Our customers coat solar cells with silicon nitride in horizontal plasma (PECVD) tube furnaces. They need graphite wafer boats that carry the wafers and feed the plasma.

We are a graphite machining shop. We can press and fire small plain ceramic pieces, but threaded ceramic must be bought.

1. Volume: 1,000 boats a year.
2. Hold 240 standard wafers on edge, 156 mm square, 0.2 mm thick, 11 g each. One face is coated; the back must be shielded.
3. Carrier surfaces of opposite pole face each other across 11 mm, even to 0.2 mm. Keep 7 mm or more between live parts of opposite pole everywhere.
4. Stay within 1,300 mm long, 330 mm wide and 280 mm high.
5. Weigh no more than 14 kg empty.
6. Stand astride the furnace paddle's centre beam, 147 mm wide and 40 mm high above the standing surface, and never sit more than 1 mm off centre. The beam may knock a support sideways with 50 N.
7. Two electrode rods, made to run in 8 mm bores, enter one end lengthwise by 20 mm and arrive up to 4 mm off line. One is on the centreline, 173.5 mm above the standing surface. The other is 83.5 mm up and 8.5 mm to the right, looking at that end. They feed 13 kW to the plasma.
8. The loading robot lowers each wafer upright from above with a suction gripper, within 0.25 mm in any direction. It can turn the wafer a few degrees in its own plane.
9. Work from 20 to 600 °C at 2 mbar in silane, ammonia and plasma. Survive washing in 25% hydrofluoric acid and drying at 120 °C. No metal, glue or grease.
10. Come fully apart with hand tools for washing. Worn wafer supports must be replaceable one by one.

# The design

**Fitting 240 wafers into the tube**

Each gap between two plates holds a wafer on either side, so 240 wafers need 120 facing pairs. The height limit allows one row, since two rows of 156 mm wafers exceed 280 mm.

With 2.3 mm plates and 11 mm gaps, the pitch across the boat is 13.3 mm. Pockets stand 170 mm apart along it. Five pockets and 24 gaps make a stack of 321.5 mm, or about 351 mm with rod ends: too wide. Seven pockets and the end connections need about 1,340 mm: too long. Six pockets and 20 gaps fit, so the boat has 21 plates and a stack 268.3 mm wide.

The load is 240 × 11 g = 2.6 kg. With a 12 kg boat that makes about 144 N, or 36 N on each of four feet.

**Plates light enough to lift**

Taking graphite at 1.8 g/cm³, a 140 mm square window saves about 80 g. The 19 inner plates have 114 of them, which saves 9 kg; with solid plates the boat would weigh about 21 kg. Each wafer overlaps its window by 8 mm all round, and the wafer on the other face closes it from behind. This works only when both seats are filled, so a part load needs dummy wafers.

The two outer plates have nothing outside to close a window. They stay closed and are thinned by 1 mm from outside.

**Seating a wafer without springs**

An upright wafer held between fixed side pins would need about 0.5 mm of play for the robot. The pins' grooves are 0.55 mm deep, so a wafer lying to one side would almost leave the other groove. The caps would also block its way down.

I therefore tilt each pocket by 2.5°. An upright wafer passes the side caps with 1 mm to spare and the top spacers with 2 mm. The gripper sets it down and turns it clockwise against a high right pin and a low left pin. The bottom pin stands 38 mm left of centre, so the weight keeps the wafer turned. Small differences in wafer size only change the angle.

The pins are turned graphite, pressed into reamed 9 mm holes. A 0.35 mm slot takes the 0.2 mm wafer, and 40° slopes lead it in. The 8.7 mm caps pass through the holes, so a worn pin can be pushed out.

**Two poles in one stack**

Alternate plates belong to opposite poles. Eleven have low end tabs and ten have high ones. One slotted bar per pole would need play in every slot and would press on none of the tabs. Instead, graphite blocks fill the spaces between tabs, and rods squeeze the row into a bar. A block is two gaps and one plate long, 24.3 mm, so the tabs stay straight. Bars at both ends even out the voltage along the plates.

Plate bodies stop 28 mm short of the bars of the other pole. The closest live parts are facing pin caps: 11 − 2 × 1.55 = 7.9 mm.

Each bar has one alumina rod and one graphite rod, both M8. The upper graphite rods end in vented cap nuts. The last upper tabs are only 18 mm high, and the blocks beside them slope back to match.

**Meeting the electrodes**

The upper electrode lines up with a block in the middle of its bar. That block gets an 8 mm bore, 25 mm deep, with a cone opening to 18 mm. The cone catches a rod 5 mm off line.

The lower electrode is only 8.5 mm off centre, and the centre plate's tab stands on the centre. An 18 mm mouth there would cut through the end of an ordinary block. A double-length block takes the socket, and a slot in its back takes a shortened tab. The slot is 2.2 mm wide and the tab is ground to 2.18 mm. With 0.01 mm of tolerance on each, play is 0 to 0.04 mm, which the bar rods must draw shut.

**Staying tight at 600 °C**

Fourteen M6 alumina tie rods carry 280 alumina spacers, which insulate the plates and set the gaps. Ordinary graphite expands by about 4.5 µm/m·K and alumina by 7.6. Over a 268 mm bar and 580 K, the alumina rod would outgrow the blocks by 3.1 × 10⁻⁶ × 580 × 268 = 0.48 mm, and only the graphite rod would still squeeze the contacts. I specify graphite that expands by 7.6 µm/m·K.

For the remaining mismatch, one block in each bar is slit to act as a spring. I estimate 0.1 mm of travel, enough for 0.6 µm/m·K.

Graphite threads need gentle torque. At 0.5 N·m an M8 nut pulls 0.5 / (0.2 × 0.008) = 310 N, about 9 MPa at the rod's thread root against 38 MPa in tension. The M6 nuts get 0.3 N·m, or 250 N.

**Standing astride the beam**

Four blocks in the lower bars grow legs 62 mm long, 147.9 mm apart between their inner faces. That leaves 0.45 mm on each side of the beam. Five plates held to 0.04 mm, four blocks to 0.02 mm and the two legs to 0.05 mm can add up to 0.38 mm either way, so the span stays between 147.5 and 148.3 mm. The inner faces are straight for 43 mm, above the beam's top, and then arch into the bar. Counting only the 33 mm of width between the leg's edge chamfers, a 50 N knock at the sole gives 50 × 43 / (33 × 12² / 6) = 2.7 MPa where the arch begins, against 58 MPa in bending.

If only the tab on each foot's shoulder carried the weight, it would see at most 36 × 47 / (2.3 × 33² / 6) = 4 MPa. The knock also bends the bar's eleven tabs sideways over their free 28 mm: if they share it, 50 × 28 / (11 × 33 × 2.3² / 6) = 4.4 MPa.

**Making 1,000 a year**

- Plates are sawn slices, skimmed on both faces, then drilled, reamed and routed on a vacuum table. This asks for one thickness, round inside corners and recesses on one face only.
- Blocks are milled and drilled, and their contact faces ground parallel within 0.02 mm. Slits run right through so that a saw can cut them.
- Pins and nuts are turned from rod. The nuts have two milled flats.
- Graphite rods are threaded at their ends.
- Spacers are plain tubes, dry-pressed, fired and ground to 11 mm.
- Threaded alumina rods are bought.

**Building it up from the rear**

1. Press 18 pins into each plate against a depth stop.
2. Pass the tie rods and lower bar rods through the rear plate and fit their rear nuts.
3. Add spacers, blocks and plates in turn. The upper bar rods go in with the second plate.
4. Push the double block over the centre plate's short tab before that plate goes on.
5. Square the boat on a flat table, tighten the front nuts and gauge the span between the legs.

**Check against the brief**

1. Volume: every process above suits 1,000 boats a year; output still to be tested.
2. Wafers: met, 240 seats. Backs are shielded when both seats of a window are filled.
3. Gap: met at the spacers, within 0.02 mm; plate flatness between them is to be gauged. Separation: met, 7.9 mm.
4. Size: met, 1,172 × 298 × 254.5 mm over nuts and rod ends.
5. Mass: met, about 12 kg, of which the plates are 8 kg.
6. Paddle: met on a beam that grows by less than 0.5 mm in the heat. Cold, the boat sits at most 0.45 mm off centre as drawn and 0.65 mm at the widest leg span allowed, 148.3 mm. At 600 °C the span grows by 0.65 mm; on a beam that hardly expands, the worst case becomes (148.3 + 0.65 − 147) / 2 = 0.98 mm. Legs 148.6 mm apart would make it 1.1 mm, which is too much. The narrowest span, 147.5 mm, leaves little play, so the beam's material is to be checked: a hot beam must still fit between cold legs. One of silicon carbide does, as it grows by 4.5 × 10⁻⁶ × 580 × 147 = 0.38 mm. The knock gives 2.7 MPa in the leg and 4.4 MPa in the tabs.
7. Electrodes: position, depth and 5 mm of lead-in met. Contact heating at 13 kW is to be tested.
8. Robot: met only if it locates every plate, with 1 mm to either side in the wafer's plane and 0.3 mm either way across it, or 0.26 mm with the tolerances of pins and plate against it. Tolerances add up across the stack, to 20 × (0.04 + 0.02) = 1.2 mm, so the robot must find each plate; whether it can is to be asked of the customers. The gripper must do the turning; a wafer released upright may not seat by itself.
9. Environment: no metal, glue or grease, met. Drying at 120 °C: met, as graphite and alumina bear 600 °C. Life in plasma and acid is to be tested.
10. Service: met; everything unscrews and pins push out.

Weak spots I accept:
- There are no lock nuts. Thread friction alone holds the torque, so it needs checking after the first heats.
- The spring blocks' travel and the closing of the slot on the short tab also need testing.

One I don't accept: the outer plates' rails are thin and bear only about 40 N sideways, an estimate still to be tested, so someone who grasps the boat by its sides could break a rail and drop 14.6 kg on their feet. The boat must be carried by its bars, with a person at each end, and its instructions and packing must carry a warning that says so, which is still to be written. The hazard stays open: stiffer rails on the outer plates, within the 2 kg left under the mass limit, are to be worked out before release.

design.py (build123d, millimetres) builds the pieces and their assembly, and ends with product, the parts list, where each made piece names the folder of its shop programs. Its other words: bodies: what moves as one, the first standing still; joins: how the copies of a body hold; joints: a tree, each at 0 in the pose drawn; after: joints that move first; holds_by: the pair that keeps a setting, or hand, or load; stops: copies that meet at the end of a range; order: each copy with the way it comes from, and how far; show: about six seconds of the product at work; comes_out: pulls right out; prop: only held or worked on; carries: the load of its use; yearly: how many are made in a year; spec: the ratings, loads, sizes and flows of such a product; turn: leaves its place by turning; tolerances: datums, sizes and fits that matter, by piece.

FILE: design.py
"""PECVD graphite wafer boat: 21 plates of six pockets, in two interleaved electrode sets."""
from math import radians, tan

from build123d import *


# The graphite must expand like the alumina rods and spacers, so that the stack stays tight at 600 C.
GRADE = "purified isostatic graphite, 7.6 um/m K, 58 MPa in bending, 38 MPa in tension"

# Plates: x along the boat, y up from the lower edge, z through the thickness
PLATES, PLATE_T, GAP = 21, 2.3, 11
PITCH = PLATE_T + GAP
MIDDLE, LAST = PLATES // 2, PLATES - 1
BODY_END, PLATE_H, CORNER_R = 520, 192, 6
TAB_END, TAB_R = 586, 25
NARROW_FROM, NARROW_H, NOTCH_R = 552, 18, 6
SHORT_END = 565  # the centre plate's right tab stops short of the lower socket's cone
POCKETS, POCKET_PITCH, TILT = 6, 170, 2.5
WINDOW, WINDOW_R = 140, 20  # cut through the inner plates
RECESS, RIM_SLOPE = 1, 45  # the outer plates are only thinned from outside, and shield their wafers' backs
TIE_ROWS = 14, 186

# Wafers and pins
WAFER, WAFER_T, WAFER_CORNER = 156, 0.2, 1.5  # standard 156 mm square solar wafer
PIN_HOLE, PIN_OFFSET = 9, 38
PIN_D, PIN_BASE, PIN_LEAD = PIN_HOLE + 0.02, 2, 0.1  # lightly pressed, to a depth stop within 0.02
END_PIN_SUNK = 0.4
NECK_D, NECK_W = 7.6, 0.5  # leaves the wafer a slot of 0.35
CAP_D, CAP_T, CAP_SLOPE, CAP_EDGE = 8.7, 1.2, 40, 0.25

# Bars: blocks have x along the boat, y away from their rods, z along the rods
BAR_W, BAR_H, UPPER_TOP = 38, 33, 133
BAR_X = TAB_END - BAR_W / 2
ROD_SPAN, ROD_IN = 21, 10
ROD_X = INNER_X, OUTER_X = BAR_X - ROD_SPAN / 2, BAR_X + ROD_SPAN / 2
LOWER, UPPER = ROD_IN, UPPER_TOP - ROD_IN
BLOCK_L = 2 * GAP + PLATE_T
ANGLE_L = 10
SLIT_W, SLIT_END, SLIT_HOLE = 0.8, 11.5, 3  # makes a block the spring of its bar: 0.1 of travel under the nuts
SOCKET_MOUTH, SOCKET_Y, SOCKET_ASIDE = 18, 11.5, 8.5
SOCKET_D, SOCKET_DEPTH, SOCKET_CONE = 8, 25, 90  # the clearance comes off the furnace's electrode rods
DOUBLE_L, SLOT_W, SLOT_DEPTH = BLOCK_L + 2 * PITCH, 2.2, 24
SHORT_T, GROUND_L = SLOT_W - 0.02, 19  # the rods can draw the slot in by 0.06, and so shut it on the short tab
FOOT_SPAN, SPAN_BAND = 147.9, (-0.4, 0.4)
FOOT_BAY = 5  # the plate that a foot block stands in line with
LEG_H, LEG_T, SOLE_W, SOLE_SLOPE, ARCH_R, LEG_LEAD = 62, 12, 4, 35, 19, 2.5
LEG_IN = (FOOT_SPAN + sum(SPAN_BAND) / 2) / 2 - (MIDDLE - FOOT_BAY) * PITCH
FLARE, FLARE_H = 1, 3  # leads the legs down over the paddle
RELIEF, RELIEF_W = 0.5, 4  # clears the edge of the tab that stands on the leg's shoulder

# Rods, spacers and nuts: ISO metric coarse threads
M6, M8 = (6, 1), (8, 1.25)
TAP_DRILL = {M6: 5, M8: 6.8}
TIE_L, LOWER_L, UPPER_L = 298, 295, 272.5
CAPPED_L, THREAD_L, ROD_CHAMFER = 266, 20, 0.8  # with one cap nut run home, the other still has a diameter of thread
SPACER_D = 10
TIE_HOLE, SPACER_BORE, ROD_HOLE = 6.3, 6.3, 8.4
TIE_NUT_D, BAR_NUT_D, NUT_L, NUT_EDGE = 13, 16, 11, 0.5
ACROSS_FLATS, FLATS_FROM = {M6: 11, M8: 14}, 5  # spanner sizes
CAP_NUT_L, CAP_NUT_TIP = 19, 8
CAP_NUT_THREAD, CAP_NUT_DEPTH, DRILL_POINT, VENT_D = 14, 16, 140, 1.5

POCKET_AT = [Pos((n - (POCKETS - 1) / 2) * POCKET_PITCH, PLATE_H / 2) * Rot(Z=-TILT) for n in range(POCKETS)]
TIE_AT = [((n - POCKETS / 2) * POCKET_PITCH, y) for y in TIE_ROWS for n in range(POCKETS + 1)]
SEAT = (WAFER + NECK_D) / 2
# The gripper turns a wafer onto both side pins; the bottom pin is off centre, so its weight keeps it there.
PIN_AT = [at * Pos(*pin) for at in POCKET_AT for pin in ((-SEAT, -PIN_OFFSET), (-PIN_OFFSET, -SEAT), (SEAT, PIN_OFFSET))]

# A plate's end, from its lower edge up: x, y, corner radius
TOP = [(BODY_END, PLATE_H, CORNER_R)]
UNDER_TAB = [(BODY_END, 0, CORNER_R), (BODY_END, UPPER_TOP - BAR_H, TAB_R)]
OVER_TAB = [(TAB_END, UPPER_TOP, 0), (BODY_END, UPPER_TOP, TAB_R)] + TOP
LOW_TAB = [(TAB_END, 0, 0), (TAB_END, BAR_H, 0), (BODY_END, BAR_H, TAB_R)] + TOP
SHORT_TAB = [(SHORT_END, 0, 0), (SHORT_END, BAR_H, 0), (BODY_END, BAR_H, TAB_R)] + TOP
HIGH_TAB = UNDER_TAB + [(TAB_END, UPPER_TOP - BAR_H, 0)] + OVER_TAB
NARROW_TAB = UNDER_TAB + [(NARROW_FROM, UPPER_TOP - BAR_H, NOTCH_R), (NARROW_FROM, UPPER_TOP - NARROW_H, NOTCH_R),
                          (TAB_END, UPPER_TOP - NARROW_H, 0)] + OVER_TAB


def plate(left, right, rod_y, recessed=0):
    """With windows, or closed and recessed on its front (1) or rear (-1) face."""
    corners = right + [(-x, y, r) for x, y, r in reversed(left)]
    with BuildPart() as part:
        with BuildSketch() as outline:
            Polygon(*[(x, y) for x, y, _ in corners], align=None)
            for x, y, r in corners:
                if r:
                    fillet(outline.vertices().sort_by_distance((x, y, 0))[0], r)
            with Locations(*TIE_AT):
                Circle(TIE_HOLE / 2, mode=Mode.SUBTRACT)
            with Locations(*PIN_AT):
                Circle(PIN_HOLE / 2, mode=Mode.SUBTRACT)
            with Locations(*[(end * x, rod_y) for end in (-1, 1) for x in ROD_X]):
                Circle(ROD_HOLE / 2, mode=Mode.SUBTRACT)
        extrude(amount=PLATE_T / 2, both=True)
        with BuildSketch(Plane.XY.offset(recessed * PLATE_T / 2)):
            with Locations(*POCKET_AT):
                RectangleRounded(WINDOW, WINDOW, WINDOW_R)
        depth, taper = (RECESS, RIM_SLOPE) if recessed else (PLATE_T, 0)
        extrude(amount=depth, both=True, taper=taper, mode=Mode.SUBTRACT)
    return part.part


def make_front_plate():
    return plate(LOW_TAB, LOW_TAB, LOWER, recessed=1)


def make_rear_plate():
    return plate(LOW_TAB, LOW_TAB, LOWER, recessed=-1)


def make_low_plate():
    return plate(LOW_TAB, LOW_TAB, LOWER)


def make_centre_plate():
    with BuildPart() as part:
        add(plate(LOW_TAB, SHORT_TAB, LOWER))
        with Locations(*[(SHORT_END - GROUND_L / 2, BAR_H / 2, side * PLATE_T / 2) for side in (-1, 1)]):
            Box(GROUND_L, BAR_H, PLATE_T - SHORT_T, mode=Mode.SUBTRACT)
    return part.part


def make_high_plate():
    return plate(HIGH_TAB, HIGH_TAB, UPPER)


def make_narrow_tab_plate():
    return plate(NARROW_TAB, NARROW_TAB, UPPER)


# A pin from its base outward, as radius and z: neck, sloped cap
NECK_END = PIN_BASE / 2 + NECK_W
PIN_END = NECK_END + CAP_T
PIN_HEAD = [(PIN_D / 2, PIN_BASE / 2 - PIN_LEAD), (PIN_D / 2 - PIN_LEAD, PIN_BASE / 2),
            (NECK_D / 2, PIN_BASE / 2), (NECK_D / 2, NECK_END),
            (CAP_D / 2, NECK_END + (CAP_D - NECK_D) / 2 * tan(radians(CAP_SLOPE))),
            (CAP_D / 2, PIN_END - CAP_EDGE), (CAP_D / 2 - CAP_EDGE, PIN_END), (0, PIN_END)]
END_PIN_BACK = END_PIN_SUNK - PLATE_T / 2


def pin(back):
    with BuildPart() as part:
        with BuildSketch(Plane.XZ):
            Polygon(*back, *PIN_HEAD, align=None)
        revolve(axis=Axis.Z)
    return part.part


def make_wafer_pin():
    return pin([(r, -z) for r, z in reversed(PIN_HEAD)])


def make_end_pin():
    return pin([(0, END_PIN_BACK), (PIN_D / 2 - PIN_LEAD, END_PIN_BACK), (PIN_D / 2, END_PIN_BACK + PIN_LEAD)])


def make_contact_block(length=BLOCK_L):
    with BuildPart() as part:
        with BuildSketch():
            with Locations((0, BAR_H / 2 - ROD_IN)):
                Rectangle(BAR_W, BAR_H)
            with GridLocations(ROD_SPAN, 0, 2, 1):
                Circle(ROD_HOLE / 2, mode=Mode.SUBTRACT)
        extrude(amount=length / 2, both=True)
    return part.part


def make_expansion_block():
    with BuildPart() as part:
        add(make_contact_block())
        with BuildSketch(Plane.YZ):
            with Locations((SLIT_END, 0)):
                Circle(SLIT_HOLE / 2)
                Rectangle(BAR_H, SLIT_W, align=(Align.MAX, Align.CENTER))
        extrude(amount=BAR_W / 2, both=True, mode=Mode.SUBTRACT)
    return part.part


def make_angled_block():
    with BuildPart() as part:
        add(make_contact_block())
        with BuildSketch(Plane.YZ):
            y, z = BAR_H - ROD_IN, BLOCK_L / 2
            Polygon((y, z - ANGLE_L), (y, z), (NARROW_H - ROD_IN, z), align=None)
        extrude(amount=BAR_W / 2, both=True, mode=Mode.SUBTRACT)
    return part.part


def socket_block(length, aside):
    with BuildPart() as part:
        add(make_contact_block(length))
        with Locations(Plane.YZ.offset(BAR_W / 2) * Pos(SOCKET_Y, -aside)):
            CounterSinkHole(SOCKET_D / 2, SOCKET_MOUTH / 2, SOCKET_DEPTH, SOCKET_CONE)
    return part.part


def make_upper_socket_block():
    return socket_block(BLOCK_L, 0)


def make_lower_socket_block():
    with BuildPart() as part:
        add(socket_block(DOUBLE_L, SOCKET_ASIDE))
        with Locations(((SLOT_DEPTH - BAR_W) / 2, BAR_H / 2 - ROD_IN)):
            Box(SLOT_DEPTH, BAR_H, SLOT_W, mode=Mode.SUBTRACT)  # takes the centre plate's short tab
    return part.part


def make_foot_block():
    top, under, sole, side, leg_out = BAR_H - ROD_IN, -ROD_IN, -ROD_IN - LEG_H, BLOCK_L / 2, LEG_IN + LEG_T
    with BuildPart() as part:
        with BuildSketch(Plane.YZ) as section:
            Polygon((top, -side), (top, side), (under, side), (under, leg_out),
                    (sole + (LEG_T - SOLE_W) * tan(radians(SOLE_SLOPE)), leg_out), (sole, LEG_IN + SOLE_W),
                    (sole, LEG_IN), (under, LEG_IN), (under, -side), align=None)
            fillet(section.vertices().sort_by_distance((under, LEG_IN, 0))[0], ARCH_R)
        extrude(amount=BAR_W / 2, both=True)
        rims = part.faces().filter_by(Axis.X).edges()
        chamfer([e for e in rims if e.center().Y < under + 0.01 and e.center().Z < LEG_IN + 0.01], LEG_LEAD)
        with BuildSketch(Plane.YZ):
            Polygon((sole, LEG_IN), (sole + FLARE_H, LEG_IN), (sole, LEG_IN + FLARE), align=None)
            with Locations((under, side - RELIEF)):
                Rectangle(RELIEF_W, RELIEF, align=Align.MIN)
        extrude(amount=BAR_W / 2, both=True, mode=Mode.SUBTRACT)
        with GridLocations(ROD_SPAN, 0, 2, 1):
            Hole(ROD_HOLE / 2)
    return part.part


def make_spacer(length=GAP):
    with BuildPart() as part:
        Cylinder(SPACER_D / 2, length)
        Hole(SPACER_BORE / 2)
    return part.part


def rod(thread, length):
    with BuildPart() as part:
        Cylinder(thread[0] / 2, length)
        chamfer(part.edges().filter_by(GeomType.CIRCLE), ROD_CHAMFER)
    return part.part


def make_tie_rod():
    return rod(M6, TIE_L)


def make_lower_ceramic_rod():
    return rod(M8, LOWER_L)


def make_upper_ceramic_rod():
    return rod(M8, UPPER_L)


def make_lower_graphite_rod():
    return rod(M8, LOWER_L)


def make_upper_graphite_rod():
    return rod(M8, CAPPED_L)


def with_flats(blank, thread):
    with BuildPart() as part:
        add(blank)
        with BuildSketch(Plane.XY.offset(FLATS_FROM)):
            Circle(BAR_NUT_D)
            Rectangle(2 * BAR_NUT_D, ACROSS_FLATS[thread], mode=Mode.SUBTRACT)
        extrude(amount=CAP_NUT_L, mode=Mode.SUBTRACT)
    return part.part


def nut(thread, diameter):
    with BuildPart() as part:
        with BuildSketch():
            Circle(diameter / 2)
        extrude(amount=NUT_L)
        chamfer(part.edges().filter_by(GeomType.CIRCLE), NUT_EDGE)
        Hole(thread[0] / 2)
    return with_flats(part.part, thread)


def make_tie_nut():
    return nut(M6, TIE_NUT_D)


def make_bar_nut():
    return nut(M8, BAR_NUT_D)


def make_cap_nut():
    with BuildPart() as part:
        with BuildSketch(Plane.XZ):
            outer, major, core = BAR_NUT_D / 2, M8[0] / 2, TAP_DRILL[M8] / 2
            Polygon((major, 0), (outer - NUT_EDGE, 0), (outer, NUT_EDGE), (outer, NUT_L), (CAP_NUT_TIP / 2, CAP_NUT_L),
                    (0, CAP_NUT_L), (0, CAP_NUT_DEPTH + core / tan(radians(DRILL_POINT / 2))), (core, CAP_NUT_DEPTH),
                    (core, CAP_NUT_THREAD), (major, CAP_NUT_THREAD), align=None)
        revolve(axis=Axis.Z)
        Hole(VENT_D / 2)
    return with_flats(part.part, M8)


def make_wafer():
    with BuildPart() as part:
        Box(WAFER, WAFER, WAFER_T)
        chamfer(part.edges().filter_by(Axis.Z), WAFER_CORNER)
    return part.part


def layer(n):
    """The middle plane of plate n, counted from the front; its z points to the front."""
    return Pos(0, (n - MIDDLE) * PITCH, LEG_H) * Rot(X=90)


def outside(n, x, y):
    """A seat on the face of plate n that looks away from the middle of the boat."""
    return layer(n) * Pos(x, y) * Rot(Y=0 if n < MIDDLE else 180) * Pos(Z=PLATE_T / 2)


def bay(n, end):
    """A block's place in the bar that plate n doesn't touch; its z points to the nearer side."""
    in_bar = Pos(end * BAR_X, LOWER) if n % 2 else Pos(end * BAR_X, UPPER) * Rot(Z=180)
    return layer(n) * in_bar * Rot(Y=0 if n < MIDDLE else 180)


ENDS = LEFT, RIGHT = -1, 1
OUTER, NARROW, INNER = (0, LAST), (1, LAST - 1), range(1, LAST)
HIGH = range(3, LAST - 1, 2)
LOW = [n for n in range(2, LAST, 2) if n != MIDDLE]
FEET = [(n, end) for n in (FOOT_BAY, LAST - FOOT_BAY) for end in ENDS]
ANGLED = [(n, end) for n in (2, LAST - 2) for end in ENDS]
SLIT = [(n, end) for n in (4, LAST - 3) for end in ENDS]  # one in each bar
SOCKETS = [(MIDDLE + n, RIGHT) for n in (0, -1, 1)]  # the lower socket block fills two bays
PLAIN = [(n, end) for n in INNER for end in ENDS if (n, end) not in FEET + ANGLED + SLIT + SOCKETS]
# Of the 240 seats, those behind the outer plates are loaded
WAFER_AT = [layer(n) * at * Pos(Z=side * (PLATE_T + WAFER_T) / 2) for n, side in zip(OUTER, (-1, 1)) for at in POCKET_AT]

if __name__ == "__main__":
    low_plate, high_plate, narrow_tab_plate = make_low_plate(), make_high_plate(), make_narrow_tab_plate()
    wafer_pin, end_pin, expansion_block = make_wafer_pin(), make_end_pin(), make_expansion_block()
    contact_block, angled_block, foot_block = make_contact_block(), make_angled_block(), make_foot_block()
    spacer, tie_rod, wafer = make_spacer(), make_tie_rod(), make_wafer()
    tie_nut, bar_nut, cap_nut = make_tie_nut(), make_bar_nut(), make_cap_nut()
    assembly = Compound(children=[
        layer(0) * make_front_plate(),  # Front plate-1
        layer(LAST) * make_rear_plate(),  # Rear plate-1
        *[layer(n) * narrow_tab_plate for n in NARROW],  # Narrow tab plate
        *[layer(n) * low_plate for n in LOW],  # Low plate
        *[layer(n) * high_plate for n in HIGH],  # High plate
        layer(MIDDLE) * make_centre_plate(),  # Centre plate-1
        *[layer(n) * at * wafer_pin for n in INNER for at in PIN_AT],  # Wafer pin
        *[layer(n) * at * Rot(Y=0 if n else 180) * end_pin for n in OUTER for at in PIN_AT],  # End pin
        *[layer(n + 0.5) * Pos(*at) * spacer for n in range(LAST) for at in TIE_AT],  # Spacer
        *[layer(MIDDLE) * Pos(*at) * tie_rod for at in TIE_AT],  # Tie rod
        *[outside(n, *at) * tie_nut for n in OUTER for at in TIE_AT],  # Tie nut
        *[bay(*at) * contact_block for at in PLAIN],  # Contact block
        *[bay(*at) * expansion_block for at in SLIT],  # Expansion block
        *[bay(*at) * angled_block for at in ANGLED],  # Angled block
        *[bay(*at) * foot_block for at in FEET],  # Foot block
        bay(MIDDLE, RIGHT) * make_upper_socket_block(),  # Upper socket block-1
        layer(MIDDLE) * Pos(BAR_X, LOWER) * make_lower_socket_block(),  # Lower socket block-1
        *[layer(MIDDLE) * Pos(end * OUTER_X, LOWER) * make_lower_ceramic_rod() for end in ENDS],  # Lower ceramic rod
        *[layer(MIDDLE) * Pos(end * OUTER_X, UPPER) * make_upper_ceramic_rod() for end in ENDS],  # Upper ceramic rod
        *[layer(MIDDLE) * Pos(end * INNER_X, LOWER) * make_lower_graphite_rod() for end in ENDS],  # Lower graphite rod
        *[layer(MIDDLE) * Pos(end * INNER_X, UPPER) * make_upper_graphite_rod() for end in ENDS],  # Upper graphite rod
        *[outside(n, end * x, LOWER) * bar_nut for n in OUTER for end in ENDS for x in ROD_X],  # Bar nut
        *[outside(n, end * OUTER_X, UPPER) * bar_nut for n in NARROW for end in ENDS],  # Bar nut
        *[outside(n, end * INNER_X, UPPER) * cap_nut for n in NARROW for end in ENDS],  # Cap nut
        *[at * wafer for at in WAFER_AT],  # Wafer
    ])


def copies(piece, first, count):
    return [f"{piece}-{first + n + 1}" for n in range(count)]


def made(piece, material="graphite", finish="#242424 graphite", **more):
    grade = {"grade": GRADE} if material == "graphite" else {}
    return {piece: {"folder": piece.lower().replace(" ", "_"), "material": material, **grade, "finish": finish, **more}}


def thread(size, male, start, end):
    return {"male": male, "d": size[0], "pitch": size[1], "from": [0, 0, start], "to": [0, 0, end]}


def rod_threads(size, length):
    return [thread(size, True, end * length / 2, end * (length / 2 - THREAD_L)) for end in ENDS]


def alumina_rod(size, length):
    """A catalogue rod, fired and thread-ground by a ceramics works."""
    return {"bought": f"99% alumina ceramic rod {size[0]} x {length}, both ends threaded M{size[0]}",
            "material": "ceramic Al2O3", "finish": "white ceramic", "threads": rod_threads(size, length)}


PLATE = {n: f"{piece}-{k + 1}" for piece, places in
         (("Front plate", [0]), ("Rear plate", [LAST]), ("Low plate", LOW), ("High plate", HIGH),
          ("Narrow tab plate", NARROW), ("Centre plate", [MIDDLE])) for k, n in enumerate(places)}
PINS = {n: copies(piece, k * len(PIN_AT), len(PIN_AT)) for piece, places in
        (("Wafer pin", INNER), ("End pin", OUTER)) for k, n in enumerate(places)}
BLOCK = {at: f"{piece}-{k + 1}" for piece, places in
         (("Contact block", PLAIN), ("Angled block", ANGLED), ("Foot block", FEET),
          ("Expansion block", SLIT), ("Upper socket block", SOCKETS[:1]))
         for k, at in enumerate(places)}
FRONT, REAR, TIES = [0, -1, 0], [0, 1, 0], len(TIE_AT)


def put(names, way, travel=TIE_L):
    return {"put": names, "from": way, "travel": travel}


def stack_plate(n):
    """The steps that pin plate n and add it to the stack, with the spacers and blocks behind it."""
    aside = [{"put": [PLATE[n]]}, put(PINS[n], FRONT, GAP)]
    if n == MIDDLE:
        aside.append(put(["Lower socket block-1"], [RIGHT, 0, 0], BAR_W))
    behind = copies("Spacer", n * TIES, TIES) + [BLOCK[n, end] for end in ENDS if (n, end) in BLOCK]
    steps = [{"group": f"plate {n + 1}", "steps": aside}, put([f"@plate {n + 1}"], FRONT)]
    return steps if n == LAST else [put(behind, FRONT)] + steps


def held(x, y, length, either_way, *more):
    """The size between two clamped faces, which adds up across the stack."""
    return {"datums": [[x, y, -length / 2]], "features": [{"at": [x, y, length / 2], "place": either_way}, *more]}


def flanks(x, y, width, either_way):
    return [{"at": [x, y, side * width / 2], "place": either_way} for side in (-1, 1)]


def pin_held(*sides):
    """The press stop bears on the cap's end, so each neck is placed from there."""
    necks = [{"at": [(NECK_D + CAP_D) / 4, 0, side * PIN_BASE / 2], "place": 0.02} for side in sides]
    return {"datums": [[NECK_D / 4, 0, PIN_END]], "features": [{"at": [PIN_D / 2, 0, 0], "size": [-0.005, 0.005]}, *necks]}


PIN_HOLES = [{"at": at.position, "size": "H6"} for at in PIN_AT]

# The gripper turns a wafer upright so that its edge just clears the bottom pin, then lifts it out between the top spacers.
PIVOT = [(at * Pos(-PIN_OFFSET - SEAT * tan(radians(TILT / 2)))).position for at in WAFER_AT]
LIFTED = [f"wafer {n + 1}" for n in range(POCKETS)]
LIFT = 190

product = {
    "name": "PECVD graphite wafer boat",
    "yearly": 1000,
    "pieces": {
        **made("Front plate"), **made("Rear plate"),
        **made("Low plate"), **made("High plate"), **made("Narrow tab plate"), **made("Centre plate"),
        **made("Wafer pin"), **made("End pin"),
        **made("Contact block"), **made("Expansion block"), **made("Angled block"), **made("Foot block"),
        **made("Upper socket block"), **made("Lower socket block"),
        **made("Spacer", "ceramic Al2O3", "white ceramic"),
        **made("Lower graphite rod", threads=rod_threads(M8, LOWER_L)),
        **made("Upper graphite rod", threads=rod_threads(M8, CAPPED_L)),
        **made("Tie nut", threads=[thread(M6, False, 0, NUT_L)]),
        **made("Bar nut", threads=[thread(M8, False, 0, NUT_L)]),
        **made("Cap nut", threads=[thread(M8, False, 0, CAP_NUT_THREAD)]),
        "Tie rod": alumina_rod(M6, TIE_L),
        "Lower ceramic rod": alumina_rod(M8, LOWER_L),
        "Upper ceramic rod": alumina_rod(M8, UPPER_L),
        "Wafer": {"bought": f"silicon solar wafer {WAFER} x {WAFER} x {WAFER_T}", "material": "crystal silicon",
                  "finish": "#48494c silicon", "grams": 11, "prop": True},
    },
    "bodies": {"boat": [], **{name: [f"Wafer-{n + 1}"] for n, name in enumerate(LIFTED)}},
    "joins": [[name, PLATE[n], "press"] for n in PLATE for name in PINS[n]]
    + [[f"Wafer-{POCKETS + n // 3 + 1}", name, "rests"] for n, name in enumerate(PINS[LAST])],
    "joints": [{"name": name, "type": "turn-slide", "on": "boat", "moves": name, "comes_out": True, "holds_by": "hand",
                "at": at, "axis": [0, 0, 1], "about": FRONT,
                "range": {"turn": [0, TILT], "slide": [0, LIFT]}, "after": {f"{name}.turn": TILT}}
               for name, at in zip(LIFTED, PIVOT)],
    "stops": [{"joint": f"{name}.{way}", "at": 0, "between": [f"Wafer-{n + 1}", PINS[0][3 * n + k]]}
              for n, name in enumerate(LIFTED) for way, k in (("slide", 1), ("turn", 2))],
    # Nuts are screwed on along the moves given, M6 to 0.3 N m and M8 to 0.5 N m
    "order": [
        *stack_plate(LAST),
        put(copies("Tie rod", 0, TIES) + copies("Lower ceramic rod", 0, 2) + copies("Lower graphite rod", 0, 2), FRONT),
        put(copies("Tie nut", TIES, TIES) + copies("Bar nut", 4, 4), REAR, THREAD_L),
        *stack_plate(LAST - 1),
        put(copies("Upper ceramic rod", 0, 2) + copies("Upper graphite rod", 0, 2), FRONT),
        put(copies("Bar nut", 10, 2) + copies("Cap nut", 2, 2), REAR, THREAD_L),
        *[step for n in reversed(range(LAST - 1)) for step in stack_plate(n)],
        put(copies("Tie nut", 0, TIES) + copies("Bar nut", 0, 4), FRONT, THREAD_L),
        put(copies("Bar nut", 8, 2) + copies("Cap nut", 0, 2), FRONT, THREAD_L),
        *[{**put([f"Wafer-{n + 1}"], [0, 0, 1], LIFT), "turn": {"at": at, "axis": FRONT, "angle": TILT}} for n, at in enumerate(PIVOT)],
    ],
    "show": [{"move": {f"{name}.{way}": to for name in LIFTED}, "seconds": seconds}
             for way, to, seconds in (("turn", TILT, 0.8), ("slide", LIFT, 2.2), ("slide", 0, 2.2), ("turn", 0, 0.8))],
    "carries": [{"on": list(PLATE.values()), "newtons": 27}],  # a full load of 240 wafers
    "tolerances": {
        "Wafer pin": pin_held(1, -1), "End pin": pin_held(1),
        **{f"{kind} plate": held(0, PLATE_H / 2, PLATE_T, 0.04, *PIN_HOLES) for kind in ("Front", "Rear", "Low", "High", "Narrow tab")},
        "Centre plate": held(INNER_X, BAR_H - ROD_IN, SHORT_T, 0.01, *PIN_HOLES, *flanks(0, PLATE_H / 2, PLATE_T, 0.02)),
        **{f"{kind} block": held(0, 0, BLOCK_L, 0.02) for kind in ("Contact", "Expansion", "Angled", "Upper socket")},
        "Foot block": held(0, 0, BLOCK_L, 0.02, {"at": [0, -LEG_H, LEG_IN], "place": 0.05}),
        "Lower socket block": held(0, 0, SLOT_W, 0.01, *flanks(0, 0, DOUBLE_L, 0.02)),
        "Spacer": held((SPACER_D + SPACER_BORE) / 4, 0, GAP, 0.02),
    },
    "spec": {
        "size": [2 * TAB_END, TIE_L, LEG_H + TIE_ROWS[1] + TIE_NUT_D / 2], "grams": 12000,
        # The wafer is square; the watts are the furnace's RF, which the boat passes to the plasma
        # The bake is the drying after the acid wash
        "wafer": WAFER, "mbar": 2, "range_c": [20, 600], "bake_c": 120, "watts": 13000,
        "use": "indoor, vacuum tube furnace", "celsius": [20, 600],
        "meets": ["SiH4", "NH3", "NH3 plasma", "HF"], "vacuum": list(PLATE.values()),
        "wetted": [*PLATE.values(), "Wafer pin-1", "End pin-1", "Spacer-1", "Tie rod-1", "Tie nut-1", "Contact block-1"],
        "mates": [
            ["Upper socket block-1", f"electrode socket {SOCKET_D}", [TAB_END, 0, LEG_H + UPPER - SOCKET_Y], [1, 0, 0]],
            ["Lower socket block-1", f"electrode socket {SOCKET_D}", [TAB_END, SOCKET_ASIDE, LEG_H + LOWER + SOCKET_Y], [1, 0, 0]],
            *[[name, f"furnace paddle under {FOOT_SPAN + SPAN_BAND[0]} wide"] for name in copies("Foot block", 0, len(FEET))],
            [PLATE[0], f"square solar cell seat {WAFER}"],
        ],
    },
}
